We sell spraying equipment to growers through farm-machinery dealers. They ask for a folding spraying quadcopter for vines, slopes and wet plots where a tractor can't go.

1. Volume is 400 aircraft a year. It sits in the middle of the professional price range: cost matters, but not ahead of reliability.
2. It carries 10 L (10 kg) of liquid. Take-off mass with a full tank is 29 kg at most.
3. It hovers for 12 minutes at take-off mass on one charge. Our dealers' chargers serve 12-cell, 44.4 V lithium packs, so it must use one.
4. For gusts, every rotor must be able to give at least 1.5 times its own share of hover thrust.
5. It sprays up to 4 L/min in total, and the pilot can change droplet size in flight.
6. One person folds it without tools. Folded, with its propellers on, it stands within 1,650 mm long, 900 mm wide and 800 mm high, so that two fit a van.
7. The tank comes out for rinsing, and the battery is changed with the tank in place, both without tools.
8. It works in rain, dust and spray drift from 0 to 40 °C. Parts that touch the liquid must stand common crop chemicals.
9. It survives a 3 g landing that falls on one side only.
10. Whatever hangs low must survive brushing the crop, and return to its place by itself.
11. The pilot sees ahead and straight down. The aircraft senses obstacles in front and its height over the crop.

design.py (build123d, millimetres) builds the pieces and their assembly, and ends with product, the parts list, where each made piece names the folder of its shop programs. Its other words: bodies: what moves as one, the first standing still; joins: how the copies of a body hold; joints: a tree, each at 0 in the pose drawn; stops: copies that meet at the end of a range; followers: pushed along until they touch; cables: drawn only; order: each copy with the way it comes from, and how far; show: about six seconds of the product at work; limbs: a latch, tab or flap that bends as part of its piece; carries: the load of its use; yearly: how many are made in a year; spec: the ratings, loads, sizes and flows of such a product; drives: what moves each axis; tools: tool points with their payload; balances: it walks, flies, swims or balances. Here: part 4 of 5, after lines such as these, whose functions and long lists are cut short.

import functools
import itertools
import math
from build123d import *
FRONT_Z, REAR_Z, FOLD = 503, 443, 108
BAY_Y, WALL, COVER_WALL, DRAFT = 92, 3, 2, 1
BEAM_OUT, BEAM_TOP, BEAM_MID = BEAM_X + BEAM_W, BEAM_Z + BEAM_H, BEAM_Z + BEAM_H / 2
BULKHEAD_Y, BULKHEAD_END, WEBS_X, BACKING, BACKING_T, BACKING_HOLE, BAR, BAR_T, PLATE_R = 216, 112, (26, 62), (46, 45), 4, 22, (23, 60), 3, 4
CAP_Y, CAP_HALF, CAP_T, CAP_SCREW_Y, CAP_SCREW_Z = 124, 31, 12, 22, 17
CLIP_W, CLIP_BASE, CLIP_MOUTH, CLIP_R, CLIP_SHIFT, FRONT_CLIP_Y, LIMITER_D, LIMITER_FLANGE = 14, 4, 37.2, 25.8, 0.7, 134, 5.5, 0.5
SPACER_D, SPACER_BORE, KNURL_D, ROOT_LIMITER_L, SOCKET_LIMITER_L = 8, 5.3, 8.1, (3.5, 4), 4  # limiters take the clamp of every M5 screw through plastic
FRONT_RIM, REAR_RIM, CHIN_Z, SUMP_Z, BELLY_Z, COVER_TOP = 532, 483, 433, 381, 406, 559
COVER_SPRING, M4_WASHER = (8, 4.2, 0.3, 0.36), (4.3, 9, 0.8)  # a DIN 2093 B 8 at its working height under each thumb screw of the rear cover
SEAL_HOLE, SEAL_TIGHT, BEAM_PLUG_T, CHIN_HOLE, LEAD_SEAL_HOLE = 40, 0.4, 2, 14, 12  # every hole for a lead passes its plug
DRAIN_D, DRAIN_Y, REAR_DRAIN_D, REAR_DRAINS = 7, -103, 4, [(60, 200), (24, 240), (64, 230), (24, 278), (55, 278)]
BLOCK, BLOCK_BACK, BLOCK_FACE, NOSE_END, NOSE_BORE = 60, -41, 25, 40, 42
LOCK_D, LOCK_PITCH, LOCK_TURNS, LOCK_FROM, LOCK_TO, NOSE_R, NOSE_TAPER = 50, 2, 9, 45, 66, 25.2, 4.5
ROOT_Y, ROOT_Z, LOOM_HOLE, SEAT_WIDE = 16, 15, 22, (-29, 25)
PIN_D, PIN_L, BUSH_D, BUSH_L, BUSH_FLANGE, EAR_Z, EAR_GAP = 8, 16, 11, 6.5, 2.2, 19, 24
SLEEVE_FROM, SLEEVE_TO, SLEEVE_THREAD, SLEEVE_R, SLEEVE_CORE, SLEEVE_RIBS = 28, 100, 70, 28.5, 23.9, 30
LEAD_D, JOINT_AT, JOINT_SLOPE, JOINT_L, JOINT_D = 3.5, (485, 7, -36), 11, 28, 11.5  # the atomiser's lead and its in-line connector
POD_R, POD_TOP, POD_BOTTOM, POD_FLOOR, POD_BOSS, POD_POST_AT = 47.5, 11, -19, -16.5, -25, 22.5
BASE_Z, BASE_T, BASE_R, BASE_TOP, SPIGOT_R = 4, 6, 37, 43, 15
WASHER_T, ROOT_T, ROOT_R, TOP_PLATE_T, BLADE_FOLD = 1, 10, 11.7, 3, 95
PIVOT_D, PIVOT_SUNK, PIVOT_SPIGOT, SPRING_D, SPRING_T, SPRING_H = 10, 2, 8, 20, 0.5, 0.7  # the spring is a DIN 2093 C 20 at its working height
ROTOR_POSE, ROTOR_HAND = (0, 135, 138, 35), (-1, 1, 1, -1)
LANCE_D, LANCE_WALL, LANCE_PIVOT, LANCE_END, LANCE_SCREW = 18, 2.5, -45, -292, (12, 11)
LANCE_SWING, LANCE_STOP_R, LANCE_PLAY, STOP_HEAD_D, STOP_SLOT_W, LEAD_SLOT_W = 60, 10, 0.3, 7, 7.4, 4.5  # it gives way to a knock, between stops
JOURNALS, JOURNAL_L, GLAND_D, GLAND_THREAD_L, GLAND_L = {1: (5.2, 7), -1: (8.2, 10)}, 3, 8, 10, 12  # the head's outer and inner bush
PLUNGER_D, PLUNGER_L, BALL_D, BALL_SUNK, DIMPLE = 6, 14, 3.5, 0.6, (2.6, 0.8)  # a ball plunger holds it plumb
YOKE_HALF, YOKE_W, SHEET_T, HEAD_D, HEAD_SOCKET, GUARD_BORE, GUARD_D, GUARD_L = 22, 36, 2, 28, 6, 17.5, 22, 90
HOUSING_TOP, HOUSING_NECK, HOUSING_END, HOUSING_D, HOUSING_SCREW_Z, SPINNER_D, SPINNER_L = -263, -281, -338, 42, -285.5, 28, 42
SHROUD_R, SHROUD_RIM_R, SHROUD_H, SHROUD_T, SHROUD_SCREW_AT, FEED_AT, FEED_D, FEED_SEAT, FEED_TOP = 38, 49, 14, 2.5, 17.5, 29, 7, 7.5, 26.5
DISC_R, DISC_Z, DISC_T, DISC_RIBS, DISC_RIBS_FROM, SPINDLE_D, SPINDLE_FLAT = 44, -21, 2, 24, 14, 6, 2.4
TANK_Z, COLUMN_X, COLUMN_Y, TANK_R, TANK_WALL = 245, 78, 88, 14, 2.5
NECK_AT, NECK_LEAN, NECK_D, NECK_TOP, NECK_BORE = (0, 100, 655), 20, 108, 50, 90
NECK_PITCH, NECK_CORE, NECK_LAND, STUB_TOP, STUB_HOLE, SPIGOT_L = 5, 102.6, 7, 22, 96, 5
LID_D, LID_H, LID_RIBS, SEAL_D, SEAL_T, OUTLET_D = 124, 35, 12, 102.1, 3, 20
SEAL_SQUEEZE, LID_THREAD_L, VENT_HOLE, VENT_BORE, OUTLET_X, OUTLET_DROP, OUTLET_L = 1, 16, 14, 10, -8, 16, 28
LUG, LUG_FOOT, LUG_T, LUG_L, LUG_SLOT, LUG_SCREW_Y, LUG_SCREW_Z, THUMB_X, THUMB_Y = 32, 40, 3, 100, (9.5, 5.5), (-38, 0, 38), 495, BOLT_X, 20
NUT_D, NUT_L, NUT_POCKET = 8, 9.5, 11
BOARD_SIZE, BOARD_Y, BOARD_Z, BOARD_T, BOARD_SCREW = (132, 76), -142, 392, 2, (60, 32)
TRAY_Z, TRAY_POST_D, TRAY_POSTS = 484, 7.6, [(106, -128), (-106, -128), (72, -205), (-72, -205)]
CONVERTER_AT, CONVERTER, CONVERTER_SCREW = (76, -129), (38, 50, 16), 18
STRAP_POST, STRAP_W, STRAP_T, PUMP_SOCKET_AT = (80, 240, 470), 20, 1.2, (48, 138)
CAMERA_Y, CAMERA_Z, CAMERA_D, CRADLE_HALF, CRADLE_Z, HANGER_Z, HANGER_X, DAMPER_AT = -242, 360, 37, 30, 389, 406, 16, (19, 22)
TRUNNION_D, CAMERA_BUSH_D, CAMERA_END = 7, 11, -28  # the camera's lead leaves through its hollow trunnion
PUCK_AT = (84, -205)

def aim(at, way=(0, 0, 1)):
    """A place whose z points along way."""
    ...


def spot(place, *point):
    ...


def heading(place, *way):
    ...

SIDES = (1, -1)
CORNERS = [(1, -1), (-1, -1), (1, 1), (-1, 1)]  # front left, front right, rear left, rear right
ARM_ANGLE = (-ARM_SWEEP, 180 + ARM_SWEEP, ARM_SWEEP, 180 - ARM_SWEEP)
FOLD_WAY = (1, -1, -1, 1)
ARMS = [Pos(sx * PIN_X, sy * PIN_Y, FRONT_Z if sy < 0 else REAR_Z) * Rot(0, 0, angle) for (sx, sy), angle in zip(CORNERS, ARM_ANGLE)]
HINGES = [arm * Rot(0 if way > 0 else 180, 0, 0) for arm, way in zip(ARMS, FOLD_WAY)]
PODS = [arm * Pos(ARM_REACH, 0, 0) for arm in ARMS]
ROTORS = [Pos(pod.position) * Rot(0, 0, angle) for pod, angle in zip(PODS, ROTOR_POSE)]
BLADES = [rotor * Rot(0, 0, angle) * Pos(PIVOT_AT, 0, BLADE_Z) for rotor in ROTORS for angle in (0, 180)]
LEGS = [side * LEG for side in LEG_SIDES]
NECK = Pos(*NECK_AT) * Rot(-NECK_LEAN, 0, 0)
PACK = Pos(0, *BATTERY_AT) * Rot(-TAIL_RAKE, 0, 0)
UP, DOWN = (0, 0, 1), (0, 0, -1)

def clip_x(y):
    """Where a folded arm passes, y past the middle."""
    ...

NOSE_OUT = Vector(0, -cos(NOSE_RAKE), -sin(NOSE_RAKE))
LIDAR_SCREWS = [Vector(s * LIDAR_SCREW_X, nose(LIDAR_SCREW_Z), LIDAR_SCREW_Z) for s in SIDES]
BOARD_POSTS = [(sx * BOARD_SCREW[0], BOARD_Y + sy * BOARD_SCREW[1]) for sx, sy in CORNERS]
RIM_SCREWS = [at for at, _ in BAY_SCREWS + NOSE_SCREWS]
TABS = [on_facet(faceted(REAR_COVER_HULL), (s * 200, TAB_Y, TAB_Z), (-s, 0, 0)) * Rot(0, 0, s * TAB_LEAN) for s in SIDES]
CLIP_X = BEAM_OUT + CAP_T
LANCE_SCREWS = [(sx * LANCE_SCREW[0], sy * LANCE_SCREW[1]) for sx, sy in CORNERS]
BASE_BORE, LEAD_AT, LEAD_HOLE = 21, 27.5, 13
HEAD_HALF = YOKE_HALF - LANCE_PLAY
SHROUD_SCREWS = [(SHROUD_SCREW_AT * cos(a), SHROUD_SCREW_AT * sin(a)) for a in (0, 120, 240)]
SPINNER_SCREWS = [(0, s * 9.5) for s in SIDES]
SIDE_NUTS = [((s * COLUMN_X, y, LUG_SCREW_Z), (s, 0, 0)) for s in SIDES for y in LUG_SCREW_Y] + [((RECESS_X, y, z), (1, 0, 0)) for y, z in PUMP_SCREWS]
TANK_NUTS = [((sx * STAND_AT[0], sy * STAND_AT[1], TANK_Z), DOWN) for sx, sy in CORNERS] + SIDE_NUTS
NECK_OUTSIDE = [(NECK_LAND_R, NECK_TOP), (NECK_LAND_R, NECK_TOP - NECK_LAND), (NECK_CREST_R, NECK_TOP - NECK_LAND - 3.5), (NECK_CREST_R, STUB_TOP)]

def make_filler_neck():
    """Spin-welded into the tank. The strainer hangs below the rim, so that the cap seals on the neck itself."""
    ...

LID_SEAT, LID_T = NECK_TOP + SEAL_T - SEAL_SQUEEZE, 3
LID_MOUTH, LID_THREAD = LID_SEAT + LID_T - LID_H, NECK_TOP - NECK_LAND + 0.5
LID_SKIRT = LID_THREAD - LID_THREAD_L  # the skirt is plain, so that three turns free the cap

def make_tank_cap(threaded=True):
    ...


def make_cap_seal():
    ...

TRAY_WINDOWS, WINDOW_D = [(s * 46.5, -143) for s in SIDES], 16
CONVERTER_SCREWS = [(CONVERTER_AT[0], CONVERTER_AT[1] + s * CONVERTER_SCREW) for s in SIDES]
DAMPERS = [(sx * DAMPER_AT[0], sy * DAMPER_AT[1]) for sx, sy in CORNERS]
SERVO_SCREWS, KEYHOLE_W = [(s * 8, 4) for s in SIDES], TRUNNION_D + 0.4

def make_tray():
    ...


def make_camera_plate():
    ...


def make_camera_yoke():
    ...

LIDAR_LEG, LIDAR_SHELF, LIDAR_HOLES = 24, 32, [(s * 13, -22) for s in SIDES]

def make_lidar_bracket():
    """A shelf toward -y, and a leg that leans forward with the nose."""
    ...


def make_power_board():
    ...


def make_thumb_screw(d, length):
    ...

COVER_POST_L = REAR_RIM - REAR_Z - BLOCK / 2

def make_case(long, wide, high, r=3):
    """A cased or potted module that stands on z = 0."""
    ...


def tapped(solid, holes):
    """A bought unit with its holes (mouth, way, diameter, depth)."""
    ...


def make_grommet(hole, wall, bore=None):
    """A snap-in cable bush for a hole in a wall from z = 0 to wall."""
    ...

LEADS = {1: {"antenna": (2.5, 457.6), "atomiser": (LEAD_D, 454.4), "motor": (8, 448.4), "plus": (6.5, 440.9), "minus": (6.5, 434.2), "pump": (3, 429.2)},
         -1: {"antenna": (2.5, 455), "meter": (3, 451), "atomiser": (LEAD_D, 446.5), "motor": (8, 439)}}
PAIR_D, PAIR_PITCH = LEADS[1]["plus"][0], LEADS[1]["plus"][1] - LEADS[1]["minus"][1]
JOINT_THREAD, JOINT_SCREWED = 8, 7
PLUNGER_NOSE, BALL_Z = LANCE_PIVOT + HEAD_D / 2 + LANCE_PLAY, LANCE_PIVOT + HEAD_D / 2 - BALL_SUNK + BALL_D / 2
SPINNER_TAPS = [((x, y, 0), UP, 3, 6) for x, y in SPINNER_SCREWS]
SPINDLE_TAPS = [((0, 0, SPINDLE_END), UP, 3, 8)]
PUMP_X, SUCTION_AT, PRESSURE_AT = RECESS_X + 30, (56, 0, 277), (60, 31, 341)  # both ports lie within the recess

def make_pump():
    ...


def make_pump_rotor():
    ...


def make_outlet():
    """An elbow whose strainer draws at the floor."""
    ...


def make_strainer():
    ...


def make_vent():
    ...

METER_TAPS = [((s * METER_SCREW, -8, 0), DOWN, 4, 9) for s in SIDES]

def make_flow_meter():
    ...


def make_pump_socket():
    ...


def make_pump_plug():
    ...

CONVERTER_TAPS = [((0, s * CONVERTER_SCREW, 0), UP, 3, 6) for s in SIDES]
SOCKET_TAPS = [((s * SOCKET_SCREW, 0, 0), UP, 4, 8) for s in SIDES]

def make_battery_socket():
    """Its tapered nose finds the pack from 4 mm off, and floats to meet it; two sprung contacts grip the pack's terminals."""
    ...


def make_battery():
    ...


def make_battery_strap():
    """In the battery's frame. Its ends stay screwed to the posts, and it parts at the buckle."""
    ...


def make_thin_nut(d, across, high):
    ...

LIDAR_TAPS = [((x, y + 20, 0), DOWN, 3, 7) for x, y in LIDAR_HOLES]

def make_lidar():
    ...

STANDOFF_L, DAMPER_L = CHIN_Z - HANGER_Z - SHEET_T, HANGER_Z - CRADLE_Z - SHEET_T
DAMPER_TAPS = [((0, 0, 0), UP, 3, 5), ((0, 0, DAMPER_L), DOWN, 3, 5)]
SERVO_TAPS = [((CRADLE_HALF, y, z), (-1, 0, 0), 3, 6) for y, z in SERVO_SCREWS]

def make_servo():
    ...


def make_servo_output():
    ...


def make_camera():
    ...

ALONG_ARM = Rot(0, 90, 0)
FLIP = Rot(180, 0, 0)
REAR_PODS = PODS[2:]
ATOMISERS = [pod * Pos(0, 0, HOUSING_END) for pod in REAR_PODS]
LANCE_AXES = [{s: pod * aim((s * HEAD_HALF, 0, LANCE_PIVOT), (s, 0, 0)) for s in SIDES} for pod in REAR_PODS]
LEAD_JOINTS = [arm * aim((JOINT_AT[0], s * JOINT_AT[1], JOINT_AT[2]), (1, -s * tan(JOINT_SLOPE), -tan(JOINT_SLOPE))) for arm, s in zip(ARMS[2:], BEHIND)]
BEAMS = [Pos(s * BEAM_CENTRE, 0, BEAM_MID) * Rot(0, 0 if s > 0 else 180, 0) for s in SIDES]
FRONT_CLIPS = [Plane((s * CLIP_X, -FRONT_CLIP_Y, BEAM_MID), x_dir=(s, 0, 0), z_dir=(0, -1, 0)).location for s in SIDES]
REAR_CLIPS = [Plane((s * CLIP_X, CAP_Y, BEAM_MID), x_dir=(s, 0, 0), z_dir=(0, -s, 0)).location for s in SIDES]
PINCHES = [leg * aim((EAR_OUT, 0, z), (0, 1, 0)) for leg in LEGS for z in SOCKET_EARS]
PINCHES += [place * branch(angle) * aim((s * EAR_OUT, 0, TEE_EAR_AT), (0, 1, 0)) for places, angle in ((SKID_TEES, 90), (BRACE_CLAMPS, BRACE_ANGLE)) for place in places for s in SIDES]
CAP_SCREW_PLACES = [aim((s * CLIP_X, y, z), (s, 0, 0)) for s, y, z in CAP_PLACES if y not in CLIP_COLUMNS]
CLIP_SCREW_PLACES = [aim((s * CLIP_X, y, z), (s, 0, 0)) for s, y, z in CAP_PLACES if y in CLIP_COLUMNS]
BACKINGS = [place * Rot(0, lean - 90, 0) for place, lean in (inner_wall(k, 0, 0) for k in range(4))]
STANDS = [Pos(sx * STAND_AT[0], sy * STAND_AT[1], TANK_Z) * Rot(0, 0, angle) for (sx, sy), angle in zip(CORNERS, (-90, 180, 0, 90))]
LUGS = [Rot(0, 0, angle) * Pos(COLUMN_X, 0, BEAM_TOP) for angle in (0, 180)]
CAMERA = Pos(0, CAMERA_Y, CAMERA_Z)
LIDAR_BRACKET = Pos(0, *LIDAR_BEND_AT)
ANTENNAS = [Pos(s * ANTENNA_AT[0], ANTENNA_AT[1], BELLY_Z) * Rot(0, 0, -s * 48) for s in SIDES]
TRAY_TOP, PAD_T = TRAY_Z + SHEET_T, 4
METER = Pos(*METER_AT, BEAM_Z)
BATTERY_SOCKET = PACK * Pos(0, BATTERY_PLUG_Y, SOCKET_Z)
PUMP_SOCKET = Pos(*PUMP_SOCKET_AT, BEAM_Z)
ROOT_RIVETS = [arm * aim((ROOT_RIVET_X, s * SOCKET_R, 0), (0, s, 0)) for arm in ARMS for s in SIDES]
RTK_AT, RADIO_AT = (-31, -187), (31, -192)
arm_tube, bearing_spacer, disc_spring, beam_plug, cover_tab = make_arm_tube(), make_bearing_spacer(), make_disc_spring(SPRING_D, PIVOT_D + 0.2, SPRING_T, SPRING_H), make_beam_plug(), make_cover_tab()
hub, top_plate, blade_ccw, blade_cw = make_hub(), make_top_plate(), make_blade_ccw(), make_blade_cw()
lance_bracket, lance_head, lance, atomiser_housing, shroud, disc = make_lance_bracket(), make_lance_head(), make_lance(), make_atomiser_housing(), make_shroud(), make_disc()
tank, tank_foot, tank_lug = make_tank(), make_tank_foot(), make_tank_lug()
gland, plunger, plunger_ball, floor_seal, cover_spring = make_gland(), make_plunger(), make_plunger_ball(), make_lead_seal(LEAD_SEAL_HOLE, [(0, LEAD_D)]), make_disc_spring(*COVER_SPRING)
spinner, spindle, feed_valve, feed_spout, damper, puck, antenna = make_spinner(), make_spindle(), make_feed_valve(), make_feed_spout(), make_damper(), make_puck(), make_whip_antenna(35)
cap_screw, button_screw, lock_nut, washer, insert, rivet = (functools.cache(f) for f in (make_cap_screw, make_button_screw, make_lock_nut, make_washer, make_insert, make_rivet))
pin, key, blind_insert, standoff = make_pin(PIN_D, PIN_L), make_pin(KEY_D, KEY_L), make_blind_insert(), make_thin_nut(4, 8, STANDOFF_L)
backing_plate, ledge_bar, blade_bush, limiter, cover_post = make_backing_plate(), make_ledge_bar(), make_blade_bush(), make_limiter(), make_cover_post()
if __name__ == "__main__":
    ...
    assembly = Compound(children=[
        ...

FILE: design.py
        *[place * blade_ccw for k, place in enumerate(BLADES) if ROTOR_HAND[k // 2] > 0],  # Blade CCW
        *[place * blade_cw for k, place in enumerate(BLADES) if ROTOR_HAND[k // 2] < 0],  # Blade CW
        *[place * Pos(0, 0, -ROOT_T / 2 - WASHER_T - SPRING_H) * blade_bush for place in BLADES],  # Blade bush
        *[place * Pos(0, 0, z) * washer(PIVOT_D + 0.2, SPRING_D, WASHER_T) for place in BLADES for z in (-ROOT_T / 2 - WASHER_T, ROOT_T / 2)],  # Blade washer
        *[place * Pos(0, 0, -ROOT_T / 2 - WASHER_T - SPRING_H) * disc_spring for place in BLADES],  # Disc spring
        *[place * Pos(0, 0, ROOT_T / 2 + WASHER_T + TOP_PLATE_T) * button_screw(6, 25) for place in BLADES],  # Blade bolt
        *[pod * lance_bracket for pod in REAR_PODS],  # Lance bracket
        *[pod * Pos(0, 0, PLUNGER_NOSE) * plunger for pod in REAR_PODS],  # Lance plunger
        *[pod * Pos(0, 0, BALL_Z) * plunger_ball for pod in REAR_PODS],  # Plunger ball
        *[pod * Pos(x, y, POD_BOSS - SHEET_T) * FLIP * button_screw(4, 10) for pod in REAR_PODS for x, y in LANCE_SCREWS],  # Lance bracket screw
        *[pod * Pos(0, 0, LANCE_PIVOT) * ALONG_ARM * lance_head for pod in REAR_PODS],  # Lance head
        *[ends[1] * washer(*JOURNALS[1], JOURNAL_L) for ends in LANCE_AXES],  # Pivot bush
        *[ends[-1] * washer(*JOURNALS[-1], JOURNAL_L) for ends in LANCE_AXES],  # Gland bush
        *[ends[-1] * Pos(0, 0, JOURNAL_L) * gland for ends in LANCE_AXES],  # Lance gland
        *[ends[1] * Pos(0, 0, JOURNAL_L) * cap_screw(5, 10) for ends in LANCE_AXES],  # Lance pivot screw
        *[pod * aim((HEAD_HALF, 0, LANCE_PIVOT - LANCE_STOP_R), (1, 0, 0)) * cap_screw(4, 6) for pod in REAR_PODS],  # Lance stop screw
        *[pod * lance for pod in REAR_PODS],  # Lance
        *[pod * Pos(0, 0, LANCE_PIVOT - HEAD_D / 2 - GUARD_L) * washer(GUARD_BORE, GUARD_D, GUARD_L) for pod in REAR_PODS],  # Lance guard
        *[pod * aim((0, s * HEAD_D / 2, LANCE_PIVOT), (0, s, 0)) * button_screw(4, 8) for pod in REAR_PODS for s in SIDES],  # Head screw
        *[pod * aim((0, s * HOUSING_D / 2, HOUSING_SCREW_Z), (0, s, 0)) * button_screw(4, 16) for pod in REAR_PODS for s in SIDES],  # Housing screw
        *[place * atomiser_housing for place in ATOMISERS],  # Atomiser housing
        *[place * spinner for place in ATOMISERS],  # Atomiser motor
        *[place * spindle for place in ATOMISERS],  # Atomiser spindle
        *[place * shroud for place in ATOMISERS],  # Shroud
        *[place * Pos(x, y, -SHROUD_T) * FLIP * button_screw(3, 8) for place in ATOMISERS for x, y in SHROUD_SCREWS + SPINNER_SCREWS],  # Shroud screw
        *[place * Pos(-FEED_AT, 0, FEED_SEAT) * feed_valve for place in ATOMISERS],  # Feed valve
        *[place * feed_spout for place in ATOMISERS],  # Feed spout
        *[place * Pos(0, 0, DISC_Z) * disc for place in ATOMISERS],  # Spray disc
        *[place * Pos(0, 0, DISC_Z) * FLIP * button_screw(3, 8) for place in ATOMISERS],  # Disc screw
        Location() * tank,  # Tank-1
        NECK * make_filler_neck(),  # Filler neck-1
        NECK * make_strainer(),  # Filler strainer-1
        NECK * make_tank_cap(),  # Tank cap-1
        NECK * Pos(0, 0, LID_SEAT - SEAL_T) * make_cap_seal(),  # Cap seal-1
        NECK * Pos(0, 0, LID_SEAT + LID_T) * make_vent(),  # Cap vent-1
        Pos(OUTLET_X, 0, TANK_Z) * make_outlet(),  # Outlet-1
        *[aim(at, out) * blind_insert for at, out in TANK_NUTS],  # Tank insert
        *[place * tank_foot for place in STANDS],  # Tank foot
        *[place * tank_lug for place in LUGS],  # Tank lug
        *[aim(at, out) * Pos(0, 0, 3) * washer(*M4_WASHER) for at, out in SIDE_NUTS],  # Tank washer
        *[aim(*nut) * Pos(0, 0, 3 + M4_WASHER[2] * (nut in SIDE_NUTS)) * cap_screw(4, 10) for nut in TANK_NUTS],  # Tank screw
        *[Pos(sx * THUMB_X, sy * THUMB_Y, BEAM_TOP + LUG_T) * make_thumb_screw(5, 10) for sx, sy in CORNERS],  # Tank thumb screw
        Location() * make_pump(),  # Pump-1
        Location() * make_pump_rotor(),  # Pump rotor-1
        PUMP_SOCKET * make_pump_socket(),  # Pump socket-1
        PUMP_SOCKET * Pos(0, 0, WALL) * make_thin_nut(12, 18, 6),  # Pump socket nut-1
        PUMP_SOCKET * make_pump_plug(),  # Pump plug-1
        METER * make_flow_meter(),  # Flow meter-1
        *[METER * Pos(x, y, WALL) * button_screw(4, 10) for (x, y, _), *_ in METER_TAPS],  # Meter screw
        BATTERY_SOCKET * make_battery_socket(),  # Battery socket-1
        *[BATTERY_SOCKET * Pos(x, y, -WALL) * FLIP * button_screw(4, 10) for (x, y, _), *_ in SOCKET_TAPS],  # Socket screw
        PACK * make_battery(),  # Battery-1
        PACK * make_battery_strap(),  # Battery strap-1
        *[Pos(s * STRAP_POST[0], *STRAP_POST[1:]) * insert(4, 8) for s in SIDES],  # Strap insert
        *[Pos(s * STRAP_POST[0], STRAP_POST[1], STRAP_POST[2] + STRAP_T) * button_screw(4, 8) for s in SIDES],  # Strap screw
        *[Pos(x, y, z) * insert(3, 6) for posts, z in ((BOARD_POSTS, BOARD_Z), (TRAY_POSTS, TRAY_Z)) for x, y in posts],  # Post insert
        *[Pos(x, y, z) * button_screw(3, 8) for posts, z in ((BOARD_POSTS, BOARD_Z + BOARD_T), (TRAY_POSTS, TRAY_TOP)) for x, y in posts],  # Post screw
        Pos(0, BOARD_Y, BOARD_Z) * make_power_board(),  # Power board-1
        Pos(0, 0, TRAY_Z) * make_tray(),  # Avionics tray-1
        *[Pos(x, y, TRAY_Z) * make_grommet(WINDOW_D, SHEET_T) for x, y in TRAY_WINDOWS],  # Tray grommet
        Pos(*CONVERTER_AT, TRAY_TOP) * tapped(make_case(*CONVERTER), CONVERTER_TAPS),  # Converter-1
        *[Pos(x, y, TRAY_Z) * FLIP * button_screw(3, 6) for x, y in CONVERTER_SCREWS],  # Converter screw
        Pos(0, -129, TRAY_TOP) * make_case(68, 42, PAD_T),  # Damping pad-1
        Pos(0, -129, TRAY_TOP + PAD_T) * make_case(72, 46, 18),  # Flight controller-1
        Pos(-76, -129, TRAY_TOP) * make_case(38, 52, 14),  # Power module-1
        Pos(*RTK_AT, TRAY_TOP) * make_case(62, 46, 22),  # RTK receiver-1
        Pos(*RADIO_AT, TRAY_TOP) * make_case(50, 36, 13),  # Radio-1
        *[Pos(s * PUCK_AT[0], PUCK_AT[1], COVER_TOP) * puck for s in SIDES],  # Satellite antenna
        *[Pos(s * PUCK_AT[0], PUCK_AT[1], COVER_TOP - COVER_WALL) * FLIP * make_thin_nut(12, 18, 6) for s in SIDES],  # Satellite nut
        *[place * antenna for place in ANTENNAS],  # Whip antenna
        *[place * Pos(0, 0, WALL) * make_thin_nut(6, 10, 3.2) for place in ANTENNAS],  # Antenna nut
        LIDAR_BRACKET * make_lidar_bracket(),  # LiDAR bracket-1
        LIDAR_BRACKET * Pos(0, -20, 0) * make_lidar(),  # LiDAR-1
        *[LIDAR_BRACKET * Pos(x, y, SHEET_T) * button_screw(3, 8) for x, y in LIDAR_HOLES],  # LiDAR screw
        *[aim(p + NOSE_OUT * SHEET_T, NOSE_OUT) * button_screw(3, 10) for p in LIDAR_SCREWS],  # Nose screw
        *[aim(p - NOSE_OUT * WALL, -NOSE_OUT) * lock_nut(3) for p in LIDAR_SCREWS],  # Nose nut
        *[Pos(s * HANGER_X, CAMERA_Y, HANGER_Z + SHEET_T) * standoff for s in SIDES],  # Camera standoff
        *[aim((s * HANGER_X, CAMERA_Y, z), way) * button_screw(4, 10) for z, way in ((CHIN_Z + WALL, UP), (HANGER_Z, DOWN)) for s in SIDES],  # Standoff screw
        Pos(0, CAMERA_Y, HANGER_Z) * make_camera_plate(),  # Camera plate-1
        *[Pos(x, CAMERA_Y + y, CRADLE_Z + SHEET_T) * damper for x, y in DAMPERS],  # Camera damper
        *[aim((x, CAMERA_Y + y, z), way) * button_screw(3, 6) for z, way in ((HANGER_Z + SHEET_T, UP), (CRADLE_Z, DOWN)) for x, y in DAMPERS],  # Damper screw
        CAMERA * make_camera_yoke(),  # Camera yoke-1
        CAMERA * make_servo(),  # Tilt servo-1
        CAMERA * make_servo_output(),  # Tilt output-1
        *[CAMERA * aim((CRADLE_HALF + SHEET_T, y, z), (1, 0, 0)) * button_screw(3, 6) for y, z in SERVO_SCREWS],  # Servo screw
        CAMERA * make_camera(),  # Camera-1
        CAMERA * aim((-CRADLE_HALF - SHEET_T, 0, 0), (1, 0, 0)) * make_grommet(CAMERA_BUSH_D, SHEET_T, TRUNNION_D + 0.1),  # Camera bush-1
    ])


# ---------------------------------------------------------------- the product
def each(name, count, k=0):
    """The copies of a piece that belong to the k-th of its units."""
    return [f"{name}-{k * count + i + 1}" for i in range(count)]


def one(name, k=0):
    return f"{name}-{k + 1}"


def put(copies, way, travel):
    return {"put": [copies] if isinstance(copies, str) else copies, "from": list(way), "travel": travel}


def made(name, material, finish, **more):
    return {name: {"folder": name.lower().replace(" ", "_"), "material": material, "finish": finish, **more}}


def thread(male, d, pitch, a, b):
    return {"male": male, "d": d, "pitch": pitch, "from": list(a), "to": list(b)}


def taps(holes):
    return [thread(False, d, {3: 0.5, 4: 0.7, 5: 0.8}[d], at, Vector(at) + Vector(way) * depth) for at, way, d, depth in holes]


def bought(name, grams, finish="black plastic", material="ABS", **more):
    return {"bought": name, "finish": finish, "material": material, **({"grams": grams} if grams else {}), **more}


NYLON, ALLOY, SHEET, BLACK, ANODISED = "PA6-GF30", "aluminium 6061-T6", "aluminium 5052-H32", "#1c1c1e plastic", "#202022 anodised"
ARM_NAMES = ["front left", "front right", "rear left", "rear right"]
BLADE_NAMES = [f"Blade {'CCW' if hand > 0 else 'CW'}-{2 * ROTOR_HAND[:k].count(hand) + j + 1}" for k, hand in enumerate(ROTOR_HAND) for j in (0, 1)]
# Screws in metal that have no lock nut, thumb screws apart, go in with medium thread locker, which is listed as no join
STANDARD = {"Cap screw": "ISO7380 M4x18", "Clip screw": "ISO7380 M4x22", "Frame bolt": "ISO4762 M5x80", "Frame washer": "ISO7089 M5", "Frame nut": "ISO7040 M5", "Front cover screw": "ISO7380 M3x10",
            "Pinch screw": "ISO4762 M3x20", "Pinch nut": "ISO10511 M3", "Tee bolt": "ISO4762 M3x35", "Tee nut": "ISO10511 M3", "Brace screw": "TAPPING 2.9x9.5",
            "Root screw": "ISO7380 M5x16", "Pin set screw": "ISO4026 M4x8", "Stator key": "ISO2338 3x5", "Pod screw": "ISO4762 M4x12", "Base screw": "ISO7380 M4x30", "Bearing outer": "BEARING 6901", "Bearing inner": "BEARING 6901",
            "Circlip": "DIN6799 9", "Hub screw": "ISO4762 M3x10", "Blade bolt": "ISO7380 M6x25", "Lance bracket screw": "ISO7380 M4x10", "Lance pivot screw": "ISO4762 M5x10",
            "Head screw": "ISO7380 M4x8", "Housing screw": "ISO7380 M4x16", "Shroud screw": "ISO7380 M3x8", "Disc screw": "ISO7380 M3x8", "Tank screw": "ISO4762 M4x10", "Meter screw": "ISO7380 M4x10", "Socket screw": "ISO7380 M4x10",
            "Strap insert": "INSERT M4x8", "Strap screw": "ISO7380 M4x8", "Converter screw": "ISO7380 M3x6", "Side screw": "ISO7380 M3x10", "Side nut": "ISO10511 M3",
            "Post insert": "INSERT M3x6", "Post screw": "ISO7380 M3x8", "LiDAR screw": "ISO7380 M3x8", "Nose screw": "ISO7380 M3x10", "Nose nut": "ISO10511 M3",
            "Standoff screw": "ISO7380 M4x10", "Damper screw": "ISO7380 M3x6", "Servo screw": "ISO7380 M3x6", "Lance stop screw": "ISO4762 M4x6", "Top plate screw": "ISO4762 M3x8",
            "Rim insert": "INSERT M3x6", "Clamp insert": "INSERT M4x8", "Clamp screw": "ISO7380 M4x8", "Cover washer": "ISO7089 M4", "Tank washer": "ISO7089 M4"}
PLUNGER = "stainless ball plunger M6 x 14 with thread lock, ball 3.5, stroke 1, heavy spring 28 to 40 N"
OUTRUNNER = "frameless brushless outrunner motor 8120, 100 rpm/V, 44 V 3 kW"
SPINNER, PUMP, SERVO = "sealed brushless motor 28 x 42, 44 V 200 W, with its controller", "brushless motor 44 V 60 W with diaphragm pump head, 5 L/min or 4.8 bar at most", "geared tilt servo 5 V, 180 degrees"

pieces = {
    **made("Front body", NYLON, BLACK), **made("Rear body", NYLON, BLACK), **made("Front cover", "ASA", "white plastic"), **made("Rear cover", "ASA", "white plastic"),
    **made("Cover gasket", "foam", "black rubber"),  # soft closed-cell EPDM sponge, 40 kPa at its working height
    **made("Side beam", "aluminium 6063-T6", "#3a3a3e anodised"), **made("Beam cap", NYLON, BLACK), **made("Front clip", "PA6", BLACK), **made("Rear clip", "PA6", BLACK),
    **made("Beam plug", "rubber EPDM", "black rubber"), **made("Cover tab", SHEET, "aluminium"), **made("Bearing spacer", ALLOY, "aluminium"), **made("Feed spout", "stainless steel 316", "stainless steel"),
    **made("Leg socket", NYLON, BLACK), **made("Leg", ALLOY, ANODISED), **made("Brace", ALLOY, ANODISED), **made("Brace clamp", NYLON, BLACK), **made("Skid", ALLOY, ANODISED), **made("Skid tee", NYLON, BLACK),
    **made("Brace end", NYLON, BLACK), **made("Skid foot", "rubber EPDM", "black rubber"),
    **made("Root bracket", ALLOY, "#3a3a3e anodised"), **made("Backing plate", ALLOY, ANODISED), **made("Ledge bar", ALLOY, ANODISED),
    **made("Hinge end", ALLOY, ANODISED, threads=[thread(True, LOCK_D, LOCK_PITCH, (LOCK_FROM, 0, 0), (LOCK_TO, 0, 0))]), **made("Hinge bush", "phosphor bronze", "phosphor bronze"),
    **made("Lock sleeve", NYLON, BLACK, threads=[thread(False, LOCK_D, LOCK_PITCH, (0, 0, NOSE_END + 2), (0, 0, SLEEVE_THREAD))]),
    **made("Motor pod", "aluminium A380", "#202022 paint"), **made("Pod cap", "aluminium A380", "#202022 paint"), **made("Motor base", ALLOY, "aluminium"), **made("Motor bell", ALLOY, ANODISED),
    **made("Motor shaft", "stainless steel 303", "stainless steel"), **made("Hub", ALLOY, ANODISED), **made("Top plate", ALLOY, ANODISED), **made("Blade bush", "stainless steel 303", "stainless steel"), **made("Blade CCW", NYLON, BLACK), **made("Blade CW", NYLON, BLACK),

    **made("Lance bracket", SHEET, ANODISED), **made("Lance head", ALLOY, ANODISED), **made("Lance", ALLOY, ANODISED), **made("Atomiser housing", ALLOY, ANODISED),
    **made("Shroud", "acetal (POM)", "#333335 plastic"), **made("Spray disc", "acetal (POM)", "#333335 plastic"),
    **made("Tank", "HDPE", "#f2f0ee plastic"),
    **made("Filler neck", "HDPE", "#f2f0ee plastic", threads=[thread(True, NECK_D, NECK_PITCH, (0, 0, STUB_TOP), (0, 0, NECK_OUTSIDE[2][1]))]),
    **made("Tank cap", "HDPE", BLACK, threads=[thread(False, NECK_D, NECK_PITCH, (0, 0, LID_SKIRT), (0, 0, LID_THREAD))]),
    **made("Cap seal", "foam", "black rubber"),  # closed-cell EPDM sponge
    **made("Tank foot", "PP", "#4a4644 plastic"), **made("Tank lug", SHEET, ANODISED),
    **made("Power board", "FR4", "green"), **made("Avionics tray", SHEET, ANODISED), **made("LiDAR bracket", SHEET, ANODISED), **made("Camera plate", SHEET, ANODISED), **made("Camera yoke", SHEET, ANODISED),
    **{name: {"bought": size} | ({"finish": "stainless steel"} if size.startswith("ISO") else {}) for name, size in STANDARD.items()},
    "Hinge pin": bought("ISO 8734 hardened dowel pin 8 m6 x 16, type C1", 6, "stainless steel", "stainless steel 420"),
    "Clip limiter": bought("flanged compression limiter M4, 5.5 x 4", 0.6, "stainless steel", "stainless steel 304"),
    **{f"{name} limiter": bought(f"knurled compression limiter M5, {SPACER_D} x {length}", None, "aluminium", "aluminium 7075-T6")
       for name, length in (("Socket", SOCKET_LIMITER_L), ("Ledge", WALL), ("Upper root", ROOT_LIMITER_L[0]), ("Lower root", ROOT_LIMITER_L[1]))},
    **{f"{name} rivet": bought(f"closed-end blind rivet {size}", None, "stainless steel", "stainless steel 304", set=True) for name, size in (("Root", "ISO 16585 4 x 10"), ("Pod", "ISO 16585 4 x 12"))},
    "Tab rivet": bought("blind rivet ISO 15977 3 x 8", None, "aluminium", SHEET, set=True),
    "Cover post": bought("hexagon standoff 10 long, M3 male and M4 female", 3, "stainless steel", "stainless steel 304", threads=[thread(True, 3, 0.5, (0, 0, 0), (0, 0, -6)), thread(False, 4, 0.7, (0, 0, COVER_POST_L), (0, 0, COVER_POST_L - 7))]),
    # each stays in the cover, with its spring and washer, on a retaining washer, which is left out
    "Cover thumb screw": bought("captive knurled thumb screw M4 x 8", 6, "blackened steel", "stainless steel 304", threads=[thread(True, 4, 0.7, (0, 0, 0), (0, 0, -8))]),
    "Cover spring": bought("DIN 2093 disc spring B 8, 8 x 4.2 x 0.3, free height 0.55, 118 N at 0.36", 0.1, "stainless steel", "stainless spring steel 301"),
    "Disc spring": bought("DIN 2093 disc spring C 20, 20 x 10.2 x 0.5, free height 1.15, 250 N at 0.7", 0.9, "stainless steel", "stainless spring steel 301"),
    "Blade washer": bought("acetal thrust washer 10.2 x 20 x 1", 0.3, material="acetal (POM)"),
    "Camera bush": bought(f"slit snap-in plain bearing {TRUNNION_D} x {CAMERA_BUSH_D} for {SHEET_T} mm sheet", None, material="PA6"),
    **{f"{name} bush": bought(f"spacer tube {JOURNALS[s][0]} x {JOURNALS[s][1]} x {JOURNAL_L}", None, "stainless steel", "stainless steel 303") for name, s in (("Pivot", 1), ("Gland", -1))},
    "Lance gland": bought("sealed cable gland M8 with long thread, for 3 to 5 mm cable", 8, "nickel", "brass C360", threads=[thread(True, GLAND_D, 1.25, (0, 0, 0), (0, 0, -GLAND_THREAD_L))]),
    "Lance plunger": bought(PLUNGER, 2, "stainless steel", "stainless steel 303", threads=[thread(True, PLUNGER_D, 1, (0, 0, 0), (0, 0, PLUNGER_L))]),
    "Plunger ball": bought(PLUNGER, 0.2, "stainless steel", "stainless steel 420"),
    "Atomiser socket": bought("sealed in-line socket M8 x 1, two poles of 60 V 8 A and two for signal", 7, material="PA6", threads=[thread(True, JOINT_THREAD, 1, (0, 0, 0), (0, 0, JOINT_SCREWED))]),
    "Atomiser plug": bought("sealed in-line plug M8 x 1 with screw terminals, two poles of 60 V 8 A and two for signal", 8, material="PA6", threads=[thread(False, JOINT_THREAD, 1, (0, 0, 0), (0, 0, JOINT_SCREWED + 1))]),
    "Lead clamp": bought(f"rubber-cushioned P-clip for two {PAIR_D} mm leads, M4", 5, "black rubber", "stainless steel 304"),
    **{f"{name} seal": bought(f"slit sealing grommet for a {hole} mm hole and {leads}", None, "black rubber", "rubber EPDM")
       for name, hole, leads in (("Chin", CHIN_HOLE, "two leads"), ("Nose", LEAD_SEAL_HOLE, "3 mm cable"), ("Floor", LEAD_SEAL_HOLE, f"{LEAD_D} mm cable"))},
    "Arm tube": bought("roll-wrapped carbon-epoxy tube 40 x 37, 473 long, drilled", 133, "#28282a plastic", "carbon fibre"),
    **{f"{name} grommet": bought(f"snap-in cable bush for a {hole} mm hole", None, material="PA6") for name, hole in (("Hinge", EAR_GAP - 1), ("Base", LEAD_HOLE), ("Fork", LOOM_HOLE), ("Root", BACKING_HOLE), ("Tray", WINDOW_D))},
    "Hose tie": bought("clip band for 40 mm tube, with eyes for a hose and a lead", 3, material="PA6"),
    "Lance guard": bought(f"rubber sleeve for {LANCE_D} mm tube, {GUARD_D} x {GUARD_L}", 13, "black rubber", "rubber EPDM"),
    "Root seal": bought(f"slit sealing grommet for a {BACKING_HOLE} mm hole and 8 mm cable", None, "black rubber", "rubber EPDM"),
    **{f"{side} {end} seal": bought(f"slit membrane grommet for a {SEAL_HOLE} mm hole, pierced for {len(LEADS[s])} leads", None, "black rubber", "rubber EPDM") for side, s in (("Left", 1), ("Right", -1)) for end in ("beam", "rear")},
    "Drain valve": bought(f"duckbill drain valve for a {DRAIN_D} mm hole", None, "black rubber", "rubber EPDM"),
    "Speed controller": bought("potted sensorless speed controller 12S 80 A", 70),
    "Lamp": bought("LED navigation lamp 5 V 1 W", 8, "#e8e8e8 plastic", "PC"),
    "Stator": bought(OUTRUNNER, 330, "copper", "copper"),
    "Magnet ring": bought(OUTRUNNER, 125, "steel", "steel"),
    "Shim": bought("DIN 988 shim 12 x 18 x 1", 1, "steel", "stainless steel 304"),
    "Atomiser motor": bought(SPINNER, 125, "aluminium", ALLOY, threads=taps(SPINNER_TAPS)),
    "Atomiser spindle": bought(SPINNER, 7, "stainless steel", "stainless steel 304", threads=taps(SPINDLE_TAPS)),
    "Feed valve": bought("snap-in anti-drip check valve 0.5 bar, with a push-fit port for 6 mm hose and a socket for 4 mm tube", 4, "#555557 plastic", "acetal (POM)"),
    "Filler strainer": bought("filler strainer basket 90 mm", 35, "stainless steel", "stainless steel 304"),
    "Cap vent": bought("umbrella air-inlet valve, 10 mm bore, 20 L/min at 10 mbar", 3, material="PP"),
    "Outlet": bought("spin-weld tank outlet elbow with strainer and push-fit port for 12 mm hose", 20, material="HDPE"),
    "Tank insert": bought("closed-end knurled heat-set insert for soft plastics M4, 8 x 9.5", 3, "brass", "brass C360", threads=taps([((0, 0, 0), DOWN, 4, NUT_L - 1)])),
    "Tank thumb screw": bought("DIN 464 knurled thumb screw M5 x 10", 15, "blackened steel", "stainless steel 304", threads=[thread(True, 5, 0.8, (0, 0, 0), (0, 0, -10))]),
    "Battery strap": bought("webbing strap 20 mm with side-release buckle and eyelets", 20, "black fabric", "fabric"),
    "Pump socket": bought("sealed panel socket M12 x 1, 4 poles, 60 V 4 A", 14, "nickel", "brass C360", threads=[thread(True, 12, 1, (0, 0, 0), (0, 0, 12)), thread(True, 12, 1, (0, 0, -2), (0, 0, -12))]),
    "Pump socket nut": {"bought": "ISO4035 M12x1"},
    "Pump plug": bought("sealed cable plug M12 x 1, 4 poles, 60 V 4 A", 12, material="PA6", threads=[thread(False, 12, 1, (0, 0, -4), (0, 0, -13))]),
    "Pump": bought(PUMP, 330, material="PA6"), "Pump rotor": bought(PUMP, 60, "blackened steel", "steel"),
    "Flow meter": bought("flow meter 5 V with push-fit ports, for one 8 mm and two 6 mm hoses", 110, "#333335 plastic", "PA6", threads=taps(METER_TAPS)),
    "Battery socket": bought("floating anti-spark battery socket 60 V, 150 A and 300 A for 30 s", 85, material="PA6", threads=taps(SOCKET_TAPS)),
    "Battery": bought("battery pack in hard case, lithium 12S2P 44.4 V 16 Ah, with main fuse, thermistor, protection board and its master on-off button", 4700, "#303034 plastic", "PC"),
    "Converter": bought("potted DC converter 40 W with outputs of 12 V and 5 V", 50, threads=taps(CONVERTER_TAPS)),
    "Damping pad": bought("self-adhesive damping foam pad", 3, "#777777 rubber", "foam"),
    "Flight controller": bought("flight controller 5 V with inertial sensors and barometer", 87, "#50545a paint", ALLOY),
    "Power module": bought("power module 12S to 5 V with voltage sensor", 41),
    "RTK receiver": bought("dual RTK receiver module 5 V 2 W with compass", 80), "Radio": bought("control and video radio module 12 V 6 W", 45),
    "Satellite antenna": bought("GNSS puck antenna, M12 stud", 35, "white plastic", threads=[thread(True, 12, 1.75, (0, 0, 0), (0, 0, -10))]),
    "Satellite nut": {"bought": "ISO4035 M12"}, "Antenna nut": {"bought": "ISO4035 M6"},
    "Whip antenna": bought("flexible dipole whip antenna 2.4 GHz with a sprung neck, on its bulkhead", 18, "black rubber", threads=[thread(True, 6, 1, (0, 0, 0), (0, 0, 8))]),
    "LiDAR": bought("solid-state LiDAR sensor 5 V 2 W, ranging forward and downward", 50, "#38383a plastic", threads=taps(LIDAR_TAPS)),
    "Camera standoff": bought("hexagon standoff M4 x 25", 3, ANODISED, ALLOY, threads=taps([((0, 0, 0), UP, 4, STANDOFF_L)])),
    "Camera damper": bought("rubber bobbin mount M3, 12 x 15", 2, "#66666a rubber", "rubber", threads=taps(DAMPER_TAPS)),
    "Tilt servo": bought(SERVO, 18, threads=taps(SERVO_TAPS)), "Tilt output": bought(SERVO, 2, "steel", "steel"),
    "Camera": bought("full-HD gimbal camera 12 V with lamp and hollow trunnion", 55, "#b8b8bc plastic"),
}

bodies, joints, stops, drives, limbs, followers = {"frame": ["Front body-1"]}, [], [], [], [], []
joins = [["Cover gasket-1", "Front body-1", "glue"], ["Damping pad-1", "Flight controller-1", "glue"], ["Filler neck-1", "Tank-1", "weld"], ["Outlet-1", "Tank-1", "weld"], ["Cap vent-1", "Tank cap-1", "snap"]]  # both welds are spin welds
joins += [["Tilt output-1", "Camera-1", "press"]]
joins += [[copy, "Avionics tray-1", "glue"] for copy in ("Damping pad-1", "Power module-1", "RTK receiver-1", "Radio-1")]  # they stand on foam tape
joins += [[copy, "Front body-1", "press"] for copy in each("Post insert", 8) + each("Rim insert", len(RIM_SCREWS))] + [[copy, "Rear body-1", "press"] for copy in [*each("Strap insert", 2), "Clamp insert-1"]]  # knurled, and set with heat
joins += [[copy, "Tank-1", "press"] for copy in each("Tank insert", len(TANK_NUTS))]  # set with heat into blind bosses, as the rotational mould holds no inserts
joins += [[f"{side} {end} seal-1", one("Side beam", i), "snap"] for i, side in enumerate(("Left", "Right")) for end in ("beam", "rear")]
joins += [[copy, "Front body-1", "snap"] for copy in ("Drain valve-1", "Chin seal-1", "Nose seal-1")] + [[copy, "Rear body-1", "snap"] for copy in each("Floor seal", 2)]
joins += [[copy, one("Side beam", i), "glue"] for i in (0, 1) for copy in each("Beam plug", 2, i)] + [[copy, held, "stake"] for i in (0, 1) for copy in each("Tab rivet", 2, i) for held in (one("Cover tab", i), "Rear cover-1")]
ROOT_BUSHES = each("Root seal", 2) + each("Root grommet", 2)
JAW_SPREAD, FOLDED_BLADE, PARKED = 3.5, 80, [(arm - 90 - pose) % 360 for arm, pose in zip(ARM_ANGLE, ROTOR_POSE)]
for k, (sx, sy) in enumerate(CORNERS):
    arm, rotor, sleeve, end = f"{ARM_NAMES[k]} arm", f"{ARM_NAMES[k]} rotor", f"{ARM_NAMES[k]} sleeve", one("Hinge end", k)
    joins += [[one("Leg", k), one("Leg socket", k), "clamp"], [one("Leg", k), one("Skid tee", k), "clamp"], [one("Brace", k // 2), one("Brace end", k), "clamp"], [one("Skid foot", k), one("Skid", k % 2), "press"]]
    joins += [[bush, end, "press"] for bush in each("Hinge bush", 2, k)] + [[copy, one("Leg socket", k), "press"] for copy in each("Socket limiter", 2, k)]
    joins += [[copy, "Front body-1" if sy < 0 else "Rear body-1", "press"] for name in ("Ledge", "Upper root", "Lower root") for copy in each(f"{name} limiter", 2, k)]
    joins += [[copy, held, "stake"] for copies, part in ((each("Root rivet", 2, k), end), ([one("Pod rivet", k)], one("Motor pod", k))) for copy in copies for held in (part, one("Arm tube", k))]
    joins += [[one("Arm tube", k), end, "glue"], [one("Arm tube", k), one("Pod cap", k), "clamp"], [one("Speed controller", k), one("Motor pod", k), "glue"], [one("Lamp", k), one("Motor pod", k), "glue"]]  # the controller is potted in
    joins += [[one("Stator", k), one("Motor base", k), "glue"], [one("Magnet ring", k), one("Motor bell", k), "glue"], [one("Motor shaft", k), one("Motor bell", k), "press"], [one("Circlip", k), one("Motor shaft", k), "snap"]]
    joins += [[ring_, one("Motor base", k), "glue"] for ring_ in each("Bearing outer", 2, k)] + [[ring_, one("Motor shaft", k), "press"] for ring_ in each("Bearing inner", 2, k)]
    joins += [[one("Fork grommet", k), one("Root bracket", k), "snap"], [ROOT_BUSHES[k], one("Backing plate", k), "snap"], [one("Hinge grommet", k), end, "snap"], [one("Base grommet", k), one("Motor base", k), "snap"]]
    bodies[arm] = [one(name, k) for name in ("Hinge grommet", "Base grommet", "Hinge end", "Arm tube", "Pod rivet", "Motor pod", "Pod cap", "Speed controller", "Lamp", "Motor base", "Stator", "Stator key")]
    bodies[arm] += each("Hinge bush", 2, k) + each("Root rivet", 2, k) + each("Pod screw", 4, k) + each("Base screw", 4, k) + each("Bearing outer", 2, k)
    bodies[sleeve] = [one("Lock sleeve", k)]
    bodies[rotor] = [one(name, k) for name in ("Motor bell", "Motor shaft", "Bearing spacer", "Shim", "Circlip", "Magnet ring", "Hub", "Top plate")]
    bodies[rotor] += each("Bearing inner", 2, k) + each("Hub screw", 4, k) + each("Blade washer", 4, k) + [copy for name in ("Blade bush", "Disc spring", "Blade bolt", "Top plate screw") for copy in each(name, 2, k)]
    # before an arm folds, its sleeve is screwed back off the root, and the blades on its side are laid outward along their arms
    ready = {f"{ARM_NAMES[k]} lock": 360 * LOCK_TURNS}
    for i in (k % 2, k % 2 + 2):
        ready |= {f"{ARM_NAMES[i]} spin": PARKED[i], f"{ARM_NAMES[i]} blade fold 1": FOLDED_BLADE, f"{ARM_NAMES[i]} blade fold 2": -FOLDED_BLADE}
    if sy > 0:
        ready |= {f"{ARM_NAMES[k - 2]} lock": 360 * LOCK_TURNS, f"{ARM_NAMES[k - 2]} fold": FOLD}
    # the sleeve holds the open arm; the folded one spreads the jaws of its clip and snaps in
    clip = one("Rear clip" if sy < 0 else "Front clip", k % 2)
    place, x, y = (REAR_CLIPS[k % 2], clip_x(CAP_Y) - CLIP_X, FRONT_Z - BEAM_MID) if sy < 0 else (FRONT_CLIPS[k % 2], clip_x(FRONT_CLIP_Y) - CLIP_X, REAR_Z - BEAM_MID)
    for j, s in enumerate(SIDES):
        low, high = sorted((y + s * 12, y + s * 28))
        limbs += [{"name": f"{ARM_NAMES[k]} jaw {j + 1}", "of": clip, "box": [[x - 16, low, -CLIP_W], [x + 16, high, CLIP_W]], "at": spot(place, x - 16, y + s * 17, 0), "axis": heading(place, 0, 0, s), "range": [0, JAW_SPREAD]}]
        followers += [{"joint": limbs[-1]["name"], "between": [clip, one("Arm tube", k)], "toward": -1}]
    joints += [{"name": f"{ARM_NAMES[k]} fold", "type": "hinge", "on": "frame", "moves": arm, "at": spot(ARMS[k], 0, 0, 0), "axis": [0, 0, FOLD_WAY[k]], "range": [0, FOLD], "after": ready, "holds_by": [one("Lock sleeve", k), one("Root bracket", k)]},
               {"name": f"{ARM_NAMES[k]} lock", "type": "screw", "on": arm, "moves": sleeve, "at": spot(ARMS[k], SLEEVE_FROM, 0, 0), "axis": heading(ARMS[k], 1, 0, 0), "pitch": LOCK_PITCH, "range": [0, 360 * (SLEEVE_THREAD - LOCK_FROM + 1) / LOCK_PITCH], "comes_out": True},
               {"name": f"{ARM_NAMES[k]} spin", "type": "hinge", "on": arm, "moves": rotor, "at": spot(PODS[k], 0, 0, BASE_TOP), "axis": UP}]
    stops += [{"joint": f"{ARM_NAMES[k]} fold", "at": 0, "between": [end, one("Root bracket", k)]}, {"joint": f"{ARM_NAMES[k]} fold", "at": FOLD, "between": [one("Arm tube", k), clip]}]
    drives += [{"joint": f"{ARM_NAMES[k]} spin", "by": [one("Stator", k), one("Magnet ring", k)], "rated": 2.9, "peak": 5.5, "speed": 22800}]
    for j in (0, 1):
        # the disc spring presses the blade up against the top plate, the way that its lift acts; in flight its own pull holds it straight
        name, blade_copy = f"{ARM_NAMES[k]} blade fold {j + 1}", BLADE_NAMES[2 * k + j]
        bodies[f"{ARM_NAMES[k]} blade {j + 1}"] = [blade_copy]
        joints += [{"name": name, "type": "hinge", "on": rotor, "moves": f"{ARM_NAMES[k]} blade {j + 1}", "at": spot(BLADES[2 * k + j], 0, 0, 0), "axis": UP, "range": [-BLADE_FOLD, BLADE_FOLD], "holds_by": [one("Blade washer", 4 * k + 2 * j), blade_copy]}]
        stops += [{"joint": name, "at": s * BLADE_FOLD, "between": [blade_copy, one("Hub", k)]} for s in SIDES]
for i, side in enumerate(("left", "right")):
    arm, swing = f"rear {side} arm", f"{side} lance swing"
    bodies[arm] += [one(name, i) for name in ("Lance bracket", "Lance plunger", "Atomiser socket", "Atomiser plug")] + each("Lance bracket screw", 4, i) + each("Hose tie", 2, i)
    bodies[f"{side} lance"] = [one(name, i) for name in ("Lance head", "Pivot bush", "Gland bush", "Lance gland", "Lance pivot screw", "Lance stop screw", "Lance", "Lance guard", "Atomiser housing", "Atomiser motor", "Shroud", "Feed valve", "Feed spout")]
    bodies[f"{side} lance"] += each("Shroud screw", 5, i) + each("Head screw", 2, i) + each("Housing screw", 2, i)
    bodies[f"{side} ball"] = [one("Plunger ball", i)]
    bodies[f"{side} disc"] = [one(name, i) for name in ("Spray disc", "Atomiser spindle", "Disc screw")]
    joins += [[tie, one("Arm tube", i + 2), "clamp"] for tie in each("Hose tie", 2, i)] + [[one("Feed valve", i), one("Shroud", i), "snap"], [one("Feed spout", i), one("Feed valve", i), "press"], [one("Lance guard", i), one("Lance", i), "press"]]
    joins += [[one("Tray grommet", i), "Avionics tray-1", "snap"]]
    # a knock of about 2 N at the disc lifts the ball out of its dimple; the lance's weight swings it back in
    joints += [{"name": swing, "type": "hinge", "on": arm, "moves": f"{side} lance", "at": spot(REAR_PODS[i], 0, 0, LANCE_PIVOT), "axis": heading(REAR_PODS[i], 1, 0, 0), "range": [-LANCE_SWING, LANCE_SWING], "holds_by": [one("Plunger ball", i), one("Lance head", i)]},
               {"name": f"{side} detent", "type": "slide", "on": arm, "moves": f"{side} ball", "at": spot(REAR_PODS[i], 0, 0, BALL_Z), "axis": UP, "range": [0, BALL_SUNK + LANCE_PLAY]}]
    stops += [{"joint": swing, "at": s * LANCE_SWING, "between": [one("Lance stop screw", i), one("Lance bracket", i)]} for s in SIDES]
    followers += [{"joint": f"{side} detent", "between": [one("Plunger ball", i), one("Lance head", i)], "toward": -1}]
    joints += [{"name": f"{side} atomiser", "type": "hinge", "on": f"{side} lance", "moves": f"{side} disc", "at": spot(ATOMISERS[i], 0, 0, 0), "axis": UP}]
    drives += [{"joint": f"{side} atomiser", "by": [one("Atomiser motor", i), one("Atomiser spindle", i)], "rated": 0.13, "peak": 0.25, "speed": 84000}]
bodies |= {"camera": ["Camera-1", "Tilt output-1"], "pump rotor": ["Pump rotor-1"], "cap": ["Tank cap-1", "Cap seal-1", "Cap vent-1"]}
joins += [["Cap seal-1", "Tank cap-1", "press"], ["Camera bush-1", "Camera yoke-1", "snap"]]
joints += [{"name": "camera tilt", "type": "hinge", "on": "frame", "moves": "camera", "at": spot(CAMERA, 0, 0, 0), "axis": [1, 0, 0], "range": [0, 180]},
           {"name": "pump", "type": "hinge", "on": "frame", "moves": "pump rotor", "at": [PUMP_X, 0, 385], "axis": UP},
           {"name": "filler", "type": "screw", "on": "frame", "moves": "cap", "at": spot(NECK, 0, 0, NECK_TOP), "axis": heading(NECK, 0, 0, 1), "pitch": NECK_PITCH, "range": [0, 1080], "comes_out": True}]
drives += [{"joint": "camera tilt", "by": ["Tilt servo-1", "Tilt output-1"], "rated": 0.1, "peak": 0.2, "speed": 60}, {"joint": "pump", "by": ["Pump-1", "Pump rotor-1"], "rated": 0.15, "peak": 0.3, "speed": 18000}]


def beam_steps(i):
    return [{"put": [one("Side beam", i)]}, *[put(copy, heading(BEAMS[i], 0, end, 0), 4) for copy, end in zip(each("Beam plug", 2, i), (-1, 1))]]


def trestle(end):
    """Two legs on their brace."""
    steps = [{"put": [one("Brace", end)]}]
    for k in (2 * end, 2 * end + 1):
        along, pinches = heading(LEGS[k], 0, 0, 1), (2 * k, 2 * k + 1, 16 + 2 * k, 17 + 2 * k)
        steps += [put(one(name, k), (CORNERS[k][0], 0, 0), 30) for name in ("Brace end", "Brace clamp")]
        steps += [put(one("Tee bolt", 4 + k), (0, CORNERS[k][1], 0), 38), put(one("Tee nut", 4 + k), (0, -CORNERS[k][1], 0), 10), put(one("Leg", k), along, 180), put(one("Leg socket", k), along, 80), put(each("Socket limiter", 2, k), UP, 8), put(one("Brace screw", k), heading(LEGS[k], 1, 0, 0), 12)]
        steps += [step for i in pinches for step in pinch(i)]
    return {"group": f"trestle {end + 1}", "steps": steps}


def pinch(i):
    return [put(one("Pinch screw", i), heading(PINCHES[i], 0, 0, 1), 22), put(one("Pinch nut", i), heading(PINCHES[i], 0, 0, -1), 8)]


def runner(side):
    """A skid with its tees and feet."""
    steps = [{"put": [one("Skid", side)]}]
    for k in (side, side + 2):
        outward = (0, CORNERS[k][1], 0)
        steps += [put(one("Skid tee", k), outward, 220), put(one("Tee bolt", k), heading(LEGS[k], 1, 0, 0), 38), put(one("Tee nut", k), heading(LEGS[k], -1, 0, 0), 10), put(one("Skid foot", k), outward, 75)]
    return {"group": f"runner {side + 1}", "steps": steps + [step for k in (side, side + 2) for i in (8 + 2 * k, 9 + 2 * k) for step in pinch(i)]}


def arm_steps(k):
    out, back = heading(ARMS[k], 1, 0, 0), heading(ARMS[k], -1, 0, 0)
    (top_bush, low_bush), (top_pin, low_pin), (low_outer, top_outer), (low_inner, top_inner) = (each(name, 2, k) for name in ("Hinge bush", "Hinge pin", "Bearing outer", "Bearing inner"))
    hinge = [{"put": [one("Hinge end", k)]}, put(one("Hinge grommet", k), back, 10), put(top_bush, UP, 10), put(low_bush, DOWN, 10), put(one("Arm tube", k), out, 48),
             *[put(one("Root rivet", i), heading(ROOT_RIVETS[i], 0, 0, 1), 10) for i in (2 * k, 2 * k + 1)],
             {"group": f"fork {k + 1}", "steps": [{"put": [one("Root bracket", k)]}, put(one("Fork grommet", k), out, 12)]}, put(f"@fork {k + 1}", heading(HINGES[k], 0, -1, 0), 60),
             put(top_pin, UP, 18), put(low_pin, DOWN, 18), put(each("Pin set screw", 2, k), heading(HINGES[k], 0, 1, 0), 30), put(one("Lock sleeve", k), out, 500)] + ([put(each("Hose tie", 2, k - 2), out, 330)] if k > 1 else [])
    bell = [{"put": [one("Motor bell", k)]}, put(one("Motor shaft", k), UP, 55), put(one("Magnet ring", k), DOWN, 45), put(one("Shim", k), DOWN, 48)]
    motor = [{"put": [one("Motor base", k)]}, put(one("Base grommet", k), DOWN, 10), put([low_outer, low_inner], DOWN, 10), put(one("Bearing spacer", k), UP, 36), put([top_outer, top_inner], UP, 10), put(one("Stator key", k), heading(PODS[k], 0, 1, 0), 6), put(one("Stator", k), UP, 30),
             {"group": f"bell {k + 1}", "steps": bell}, put(f"@bell {k + 1}", UP, 50), put(one("Circlip", k), heading(ROTORS[k], -1, 0, 0), 20)]
    pod = [{"put": [one("Motor pod", k)]}, put(one("Speed controller", k), UP, 35), {"group": f"motor {k + 1}", "steps": motor}, put(f"@motor {k + 1}", UP, 20), put(each("Base screw", 4, k), DOWN, 32), put(one("Lamp", k), DOWN, 10)]
    backing = [{"put": [one("Backing plate", k)]}, put(ROOT_BUSHES[k], heading(BACKINGS[k], 0, 0, 1), 8)]
    return [put(each("Upper root limiter", 2, k) + each("Lower root limiter", 2, k), out, 8),
            {"group": f"hinge {k + 1}", "steps": hinge}, put(f"@hinge {k + 1}", out, 70), {"group": f"backing {k + 1}", "steps": backing}, put(f"@backing {k + 1}", (-CORNERS[k][0], 0, 0), 6), put(each("Root screw", 4, k), back, 16.2),
            {"group": f"pod {k + 1}", "steps": pod}, put(f"@pod {k + 1}", DOWN, 30), put(one("Pod rivet", k), DOWN, 12), put(one("Pod cap", k), UP, 30), put(each("Pod screw", 4, k), UP, 20)]


def lance_steps(i):
    place = REAR_PODS[i]
    out, back, along = heading(place, 1, 0, 0), heading(place, -1, 0, 0), heading(LEAD_JOINTS[i], 0, 0, 1)
    head = [{"put": [one("Shroud", i)]}, put([one("Atomiser motor", i), one("Atomiser spindle", i)], UP, 20), put(each("Shroud screw", 5, i)[3:], DOWN, 12), put(one("Atomiser housing", i), UP, 40),
            put(each("Shroud screw", 5, i)[:3], DOWN, 12), put(one("Feed valve", i), UP, 10), put(one("Feed spout", i), DOWN, 20), put(one("Spray disc", i), DOWN, 14), put(one("Disc screw", i), DOWN, 10),
            put(one("Lance", i), UP, 32), put(one("Lance guard", i), UP, 115), put(one("Lance head", i), UP, 25),
            *[put([one(name, 2 * i + j) for name in ("Head screw", "Housing screw")], heading(place, 0, s, 0), 18) for j, s in enumerate(SIDES)]]
    return [put([one("Lance plunger", i), one("Plunger ball", i)], DOWN, 12), put(one("Lance bracket", i), DOWN, 10), put(each("Lance bracket screw", 4, i), DOWN, 12), {"group": f"lance {i + 1}", "steps": head}, put(f"@lance {i + 1}", DOWN, 36),
            put(one("Pivot bush", i), out, 6), put([one("Lance pivot screw", i), one("Lance stop screw", i)], out, 12), put(one("Gland bush", i), back, 6), put(one("Lance gland", i), back, 12),
            put(one("Atomiser socket", i), DOWN, 10), put(one("Atomiser plug", i), along, 8)]


def propeller_steps(k):
    washers = each("Blade washer", 4, k)
    return [put(one("Hub", k), UP, 10), put(each("Hub screw", 4, k), UP, 12), put(each("Blade bush", 2, k), UP, 20), put(each("Disc spring", 2, k), UP, 20), put(washers[0::2], UP, 20), put(BLADE_NAMES[2 * k:2 * k + 2], UP, 20), put(washers[1::2], UP, 10), put(one("Top plate", k), UP, 10), put(each("Blade bolt", 2, k) + each("Top plate screw", 2, k), UP, 28)]


def by_side(name, places):
    """Screws that go in from the left and from the right."""
    return [put([one(name, i) for i, place in enumerate(places) if place.position.X * s > 0], (s, 0, 0), 22) for s in SIDES]


def by_way(name, holes):
    return [put([one(name, i) for i, (_, way) in enumerate(holes) if way == out], out, 13) for out in dict.fromkeys(way for _, way in holes)]


camera_steps = [{"put": ["Camera-1"]}, put(["Tilt servo-1", "Tilt output-1"], (1, 0, 0), 10), put("Camera yoke-1", UP, 45), put(each("Servo screw", 2), (1, 0, 0), 8), put("Camera bush-1", (-1, 0, 0), 8)]
mount_steps = [{"put": ["Camera plate-1"]}, put(each("Camera standoff", 2), UP, 10), put(each("Standoff screw", 2, 1), DOWN, 12), put(each("Camera damper", 4), DOWN, 10), put(each("Damper screw", 4), UP, 8),
               {"group": "camera", "steps": camera_steps}, put("@camera", DOWN, 10), put(each("Damper screw", 4, 1), DOWN, 8)]
tray_steps = [{"put": ["Avionics tray-1"]}, put(each("Tray grommet", 2), DOWN, 10), put(["Damping pad-1", "Power module-1", "Converter-1", "RTK receiver-1", "Radio-1"], UP, 10), put(each("Converter screw", 2), DOWN, 8), put("Flight controller-1", UP, 10)]
cover_steps = [{"put": ["Rear cover-1"]}, *[put(copies, heading(place, 0, 0, 1), 10) for i, place in enumerate(TABS) for copies in (one("Cover tab", i), each("Tab rivet", 2, i))]]
tank_steps = [{"put": ["Tank-1"]}, *by_way("Tank insert", TANK_NUTS), put("Outlet-1", DOWN, 35), put(each("Tank foot", 4), DOWN, 10), put("Tank lug-1", (1, 0, 0), 10), put("Tank lug-2", (-1, 0, 0), 10),
              put(["Pump-1", "Pump rotor-1"], (1, 0, 0), 65), *by_way("Tank washer", SIDE_NUTS), *by_way("Tank screw", TANK_NUTS), put("Filler neck-1", heading(NECK, 0, 0, 1), 10), put("Filler strainer-1", heading(NECK, 0, 0, 1), 90),
              {"group": "cap", "steps": [{"put": ["Tank cap-1"]}, put("Cap vent-1", heading(NECK, 0, 0, 1), 8), put("Cap seal-1", heading(NECK, 0, 0, -1), 30)]}, put("@cap", heading(NECK, 0, 0, 1), 30)]
order = [*beam_steps(0), put("Front body-1", UP, 100), put("Rear body-1", UP, 80), {"group": "right beam", "steps": beam_steps(1)}, put("@right beam", (-1, 0, 0), 40), put(each("Ledge limiter", 8), UP, 8),
         put(["Left beam seal-1", "Left rear seal-1"], (-1, 0, 0), 10), put(["Right beam seal-1", "Right rear seal-1"], (1, 0, 0), 10),
         put(["Drain valve-1", "Chin seal-1", *each("Floor seal", 2)], DOWN, 8), put("Nose seal-1", NOSE_OUT, 8), trestle(0), put("@trestle 1", DOWN, 40), trestle(1), put("@trestle 2", DOWN, 40),
         put(each("Frame washer", 8), DOWN, 10), put(each("Frame bolt", 8), DOWN, 82), put(each("Ledge bar", 4), UP, 16), put(each("Frame nut", 8), UP, 16),
         *[step for side in (0, 1) for step in (runner(side), put(f"@runner {side + 1}", heading(LEGS[side], 0, 0, -1), 45))],
         *[put(one("Beam cap", k), (sx, 0, 0), 20) for k, (sx, _) in enumerate(CORNERS)], *[put([one("Front clip", i), one("Rear clip", i)], (s, 0, 0), 20) for i, s in enumerate(SIDES)],
         *by_side("Cap screw", CAP_SCREW_PLACES), *by_side("Clip limiter", CLIP_SCREW_PLACES), *by_side("Clip screw", CLIP_SCREW_PLACES), put([*each("Post insert", 8), *each("Rim insert", len(RIM_SCREWS)), *each("Strap insert", 2), "Clamp insert-1"], UP, 10),
         *[step for k in range(4) for step in arm_steps(k)], *lance_steps(0), *lance_steps(1),
         {"group": "camera mount", "steps": mount_steps}, put("@camera mount", DOWN, 10), put(each("Standoff screw", 2), UP, 12),
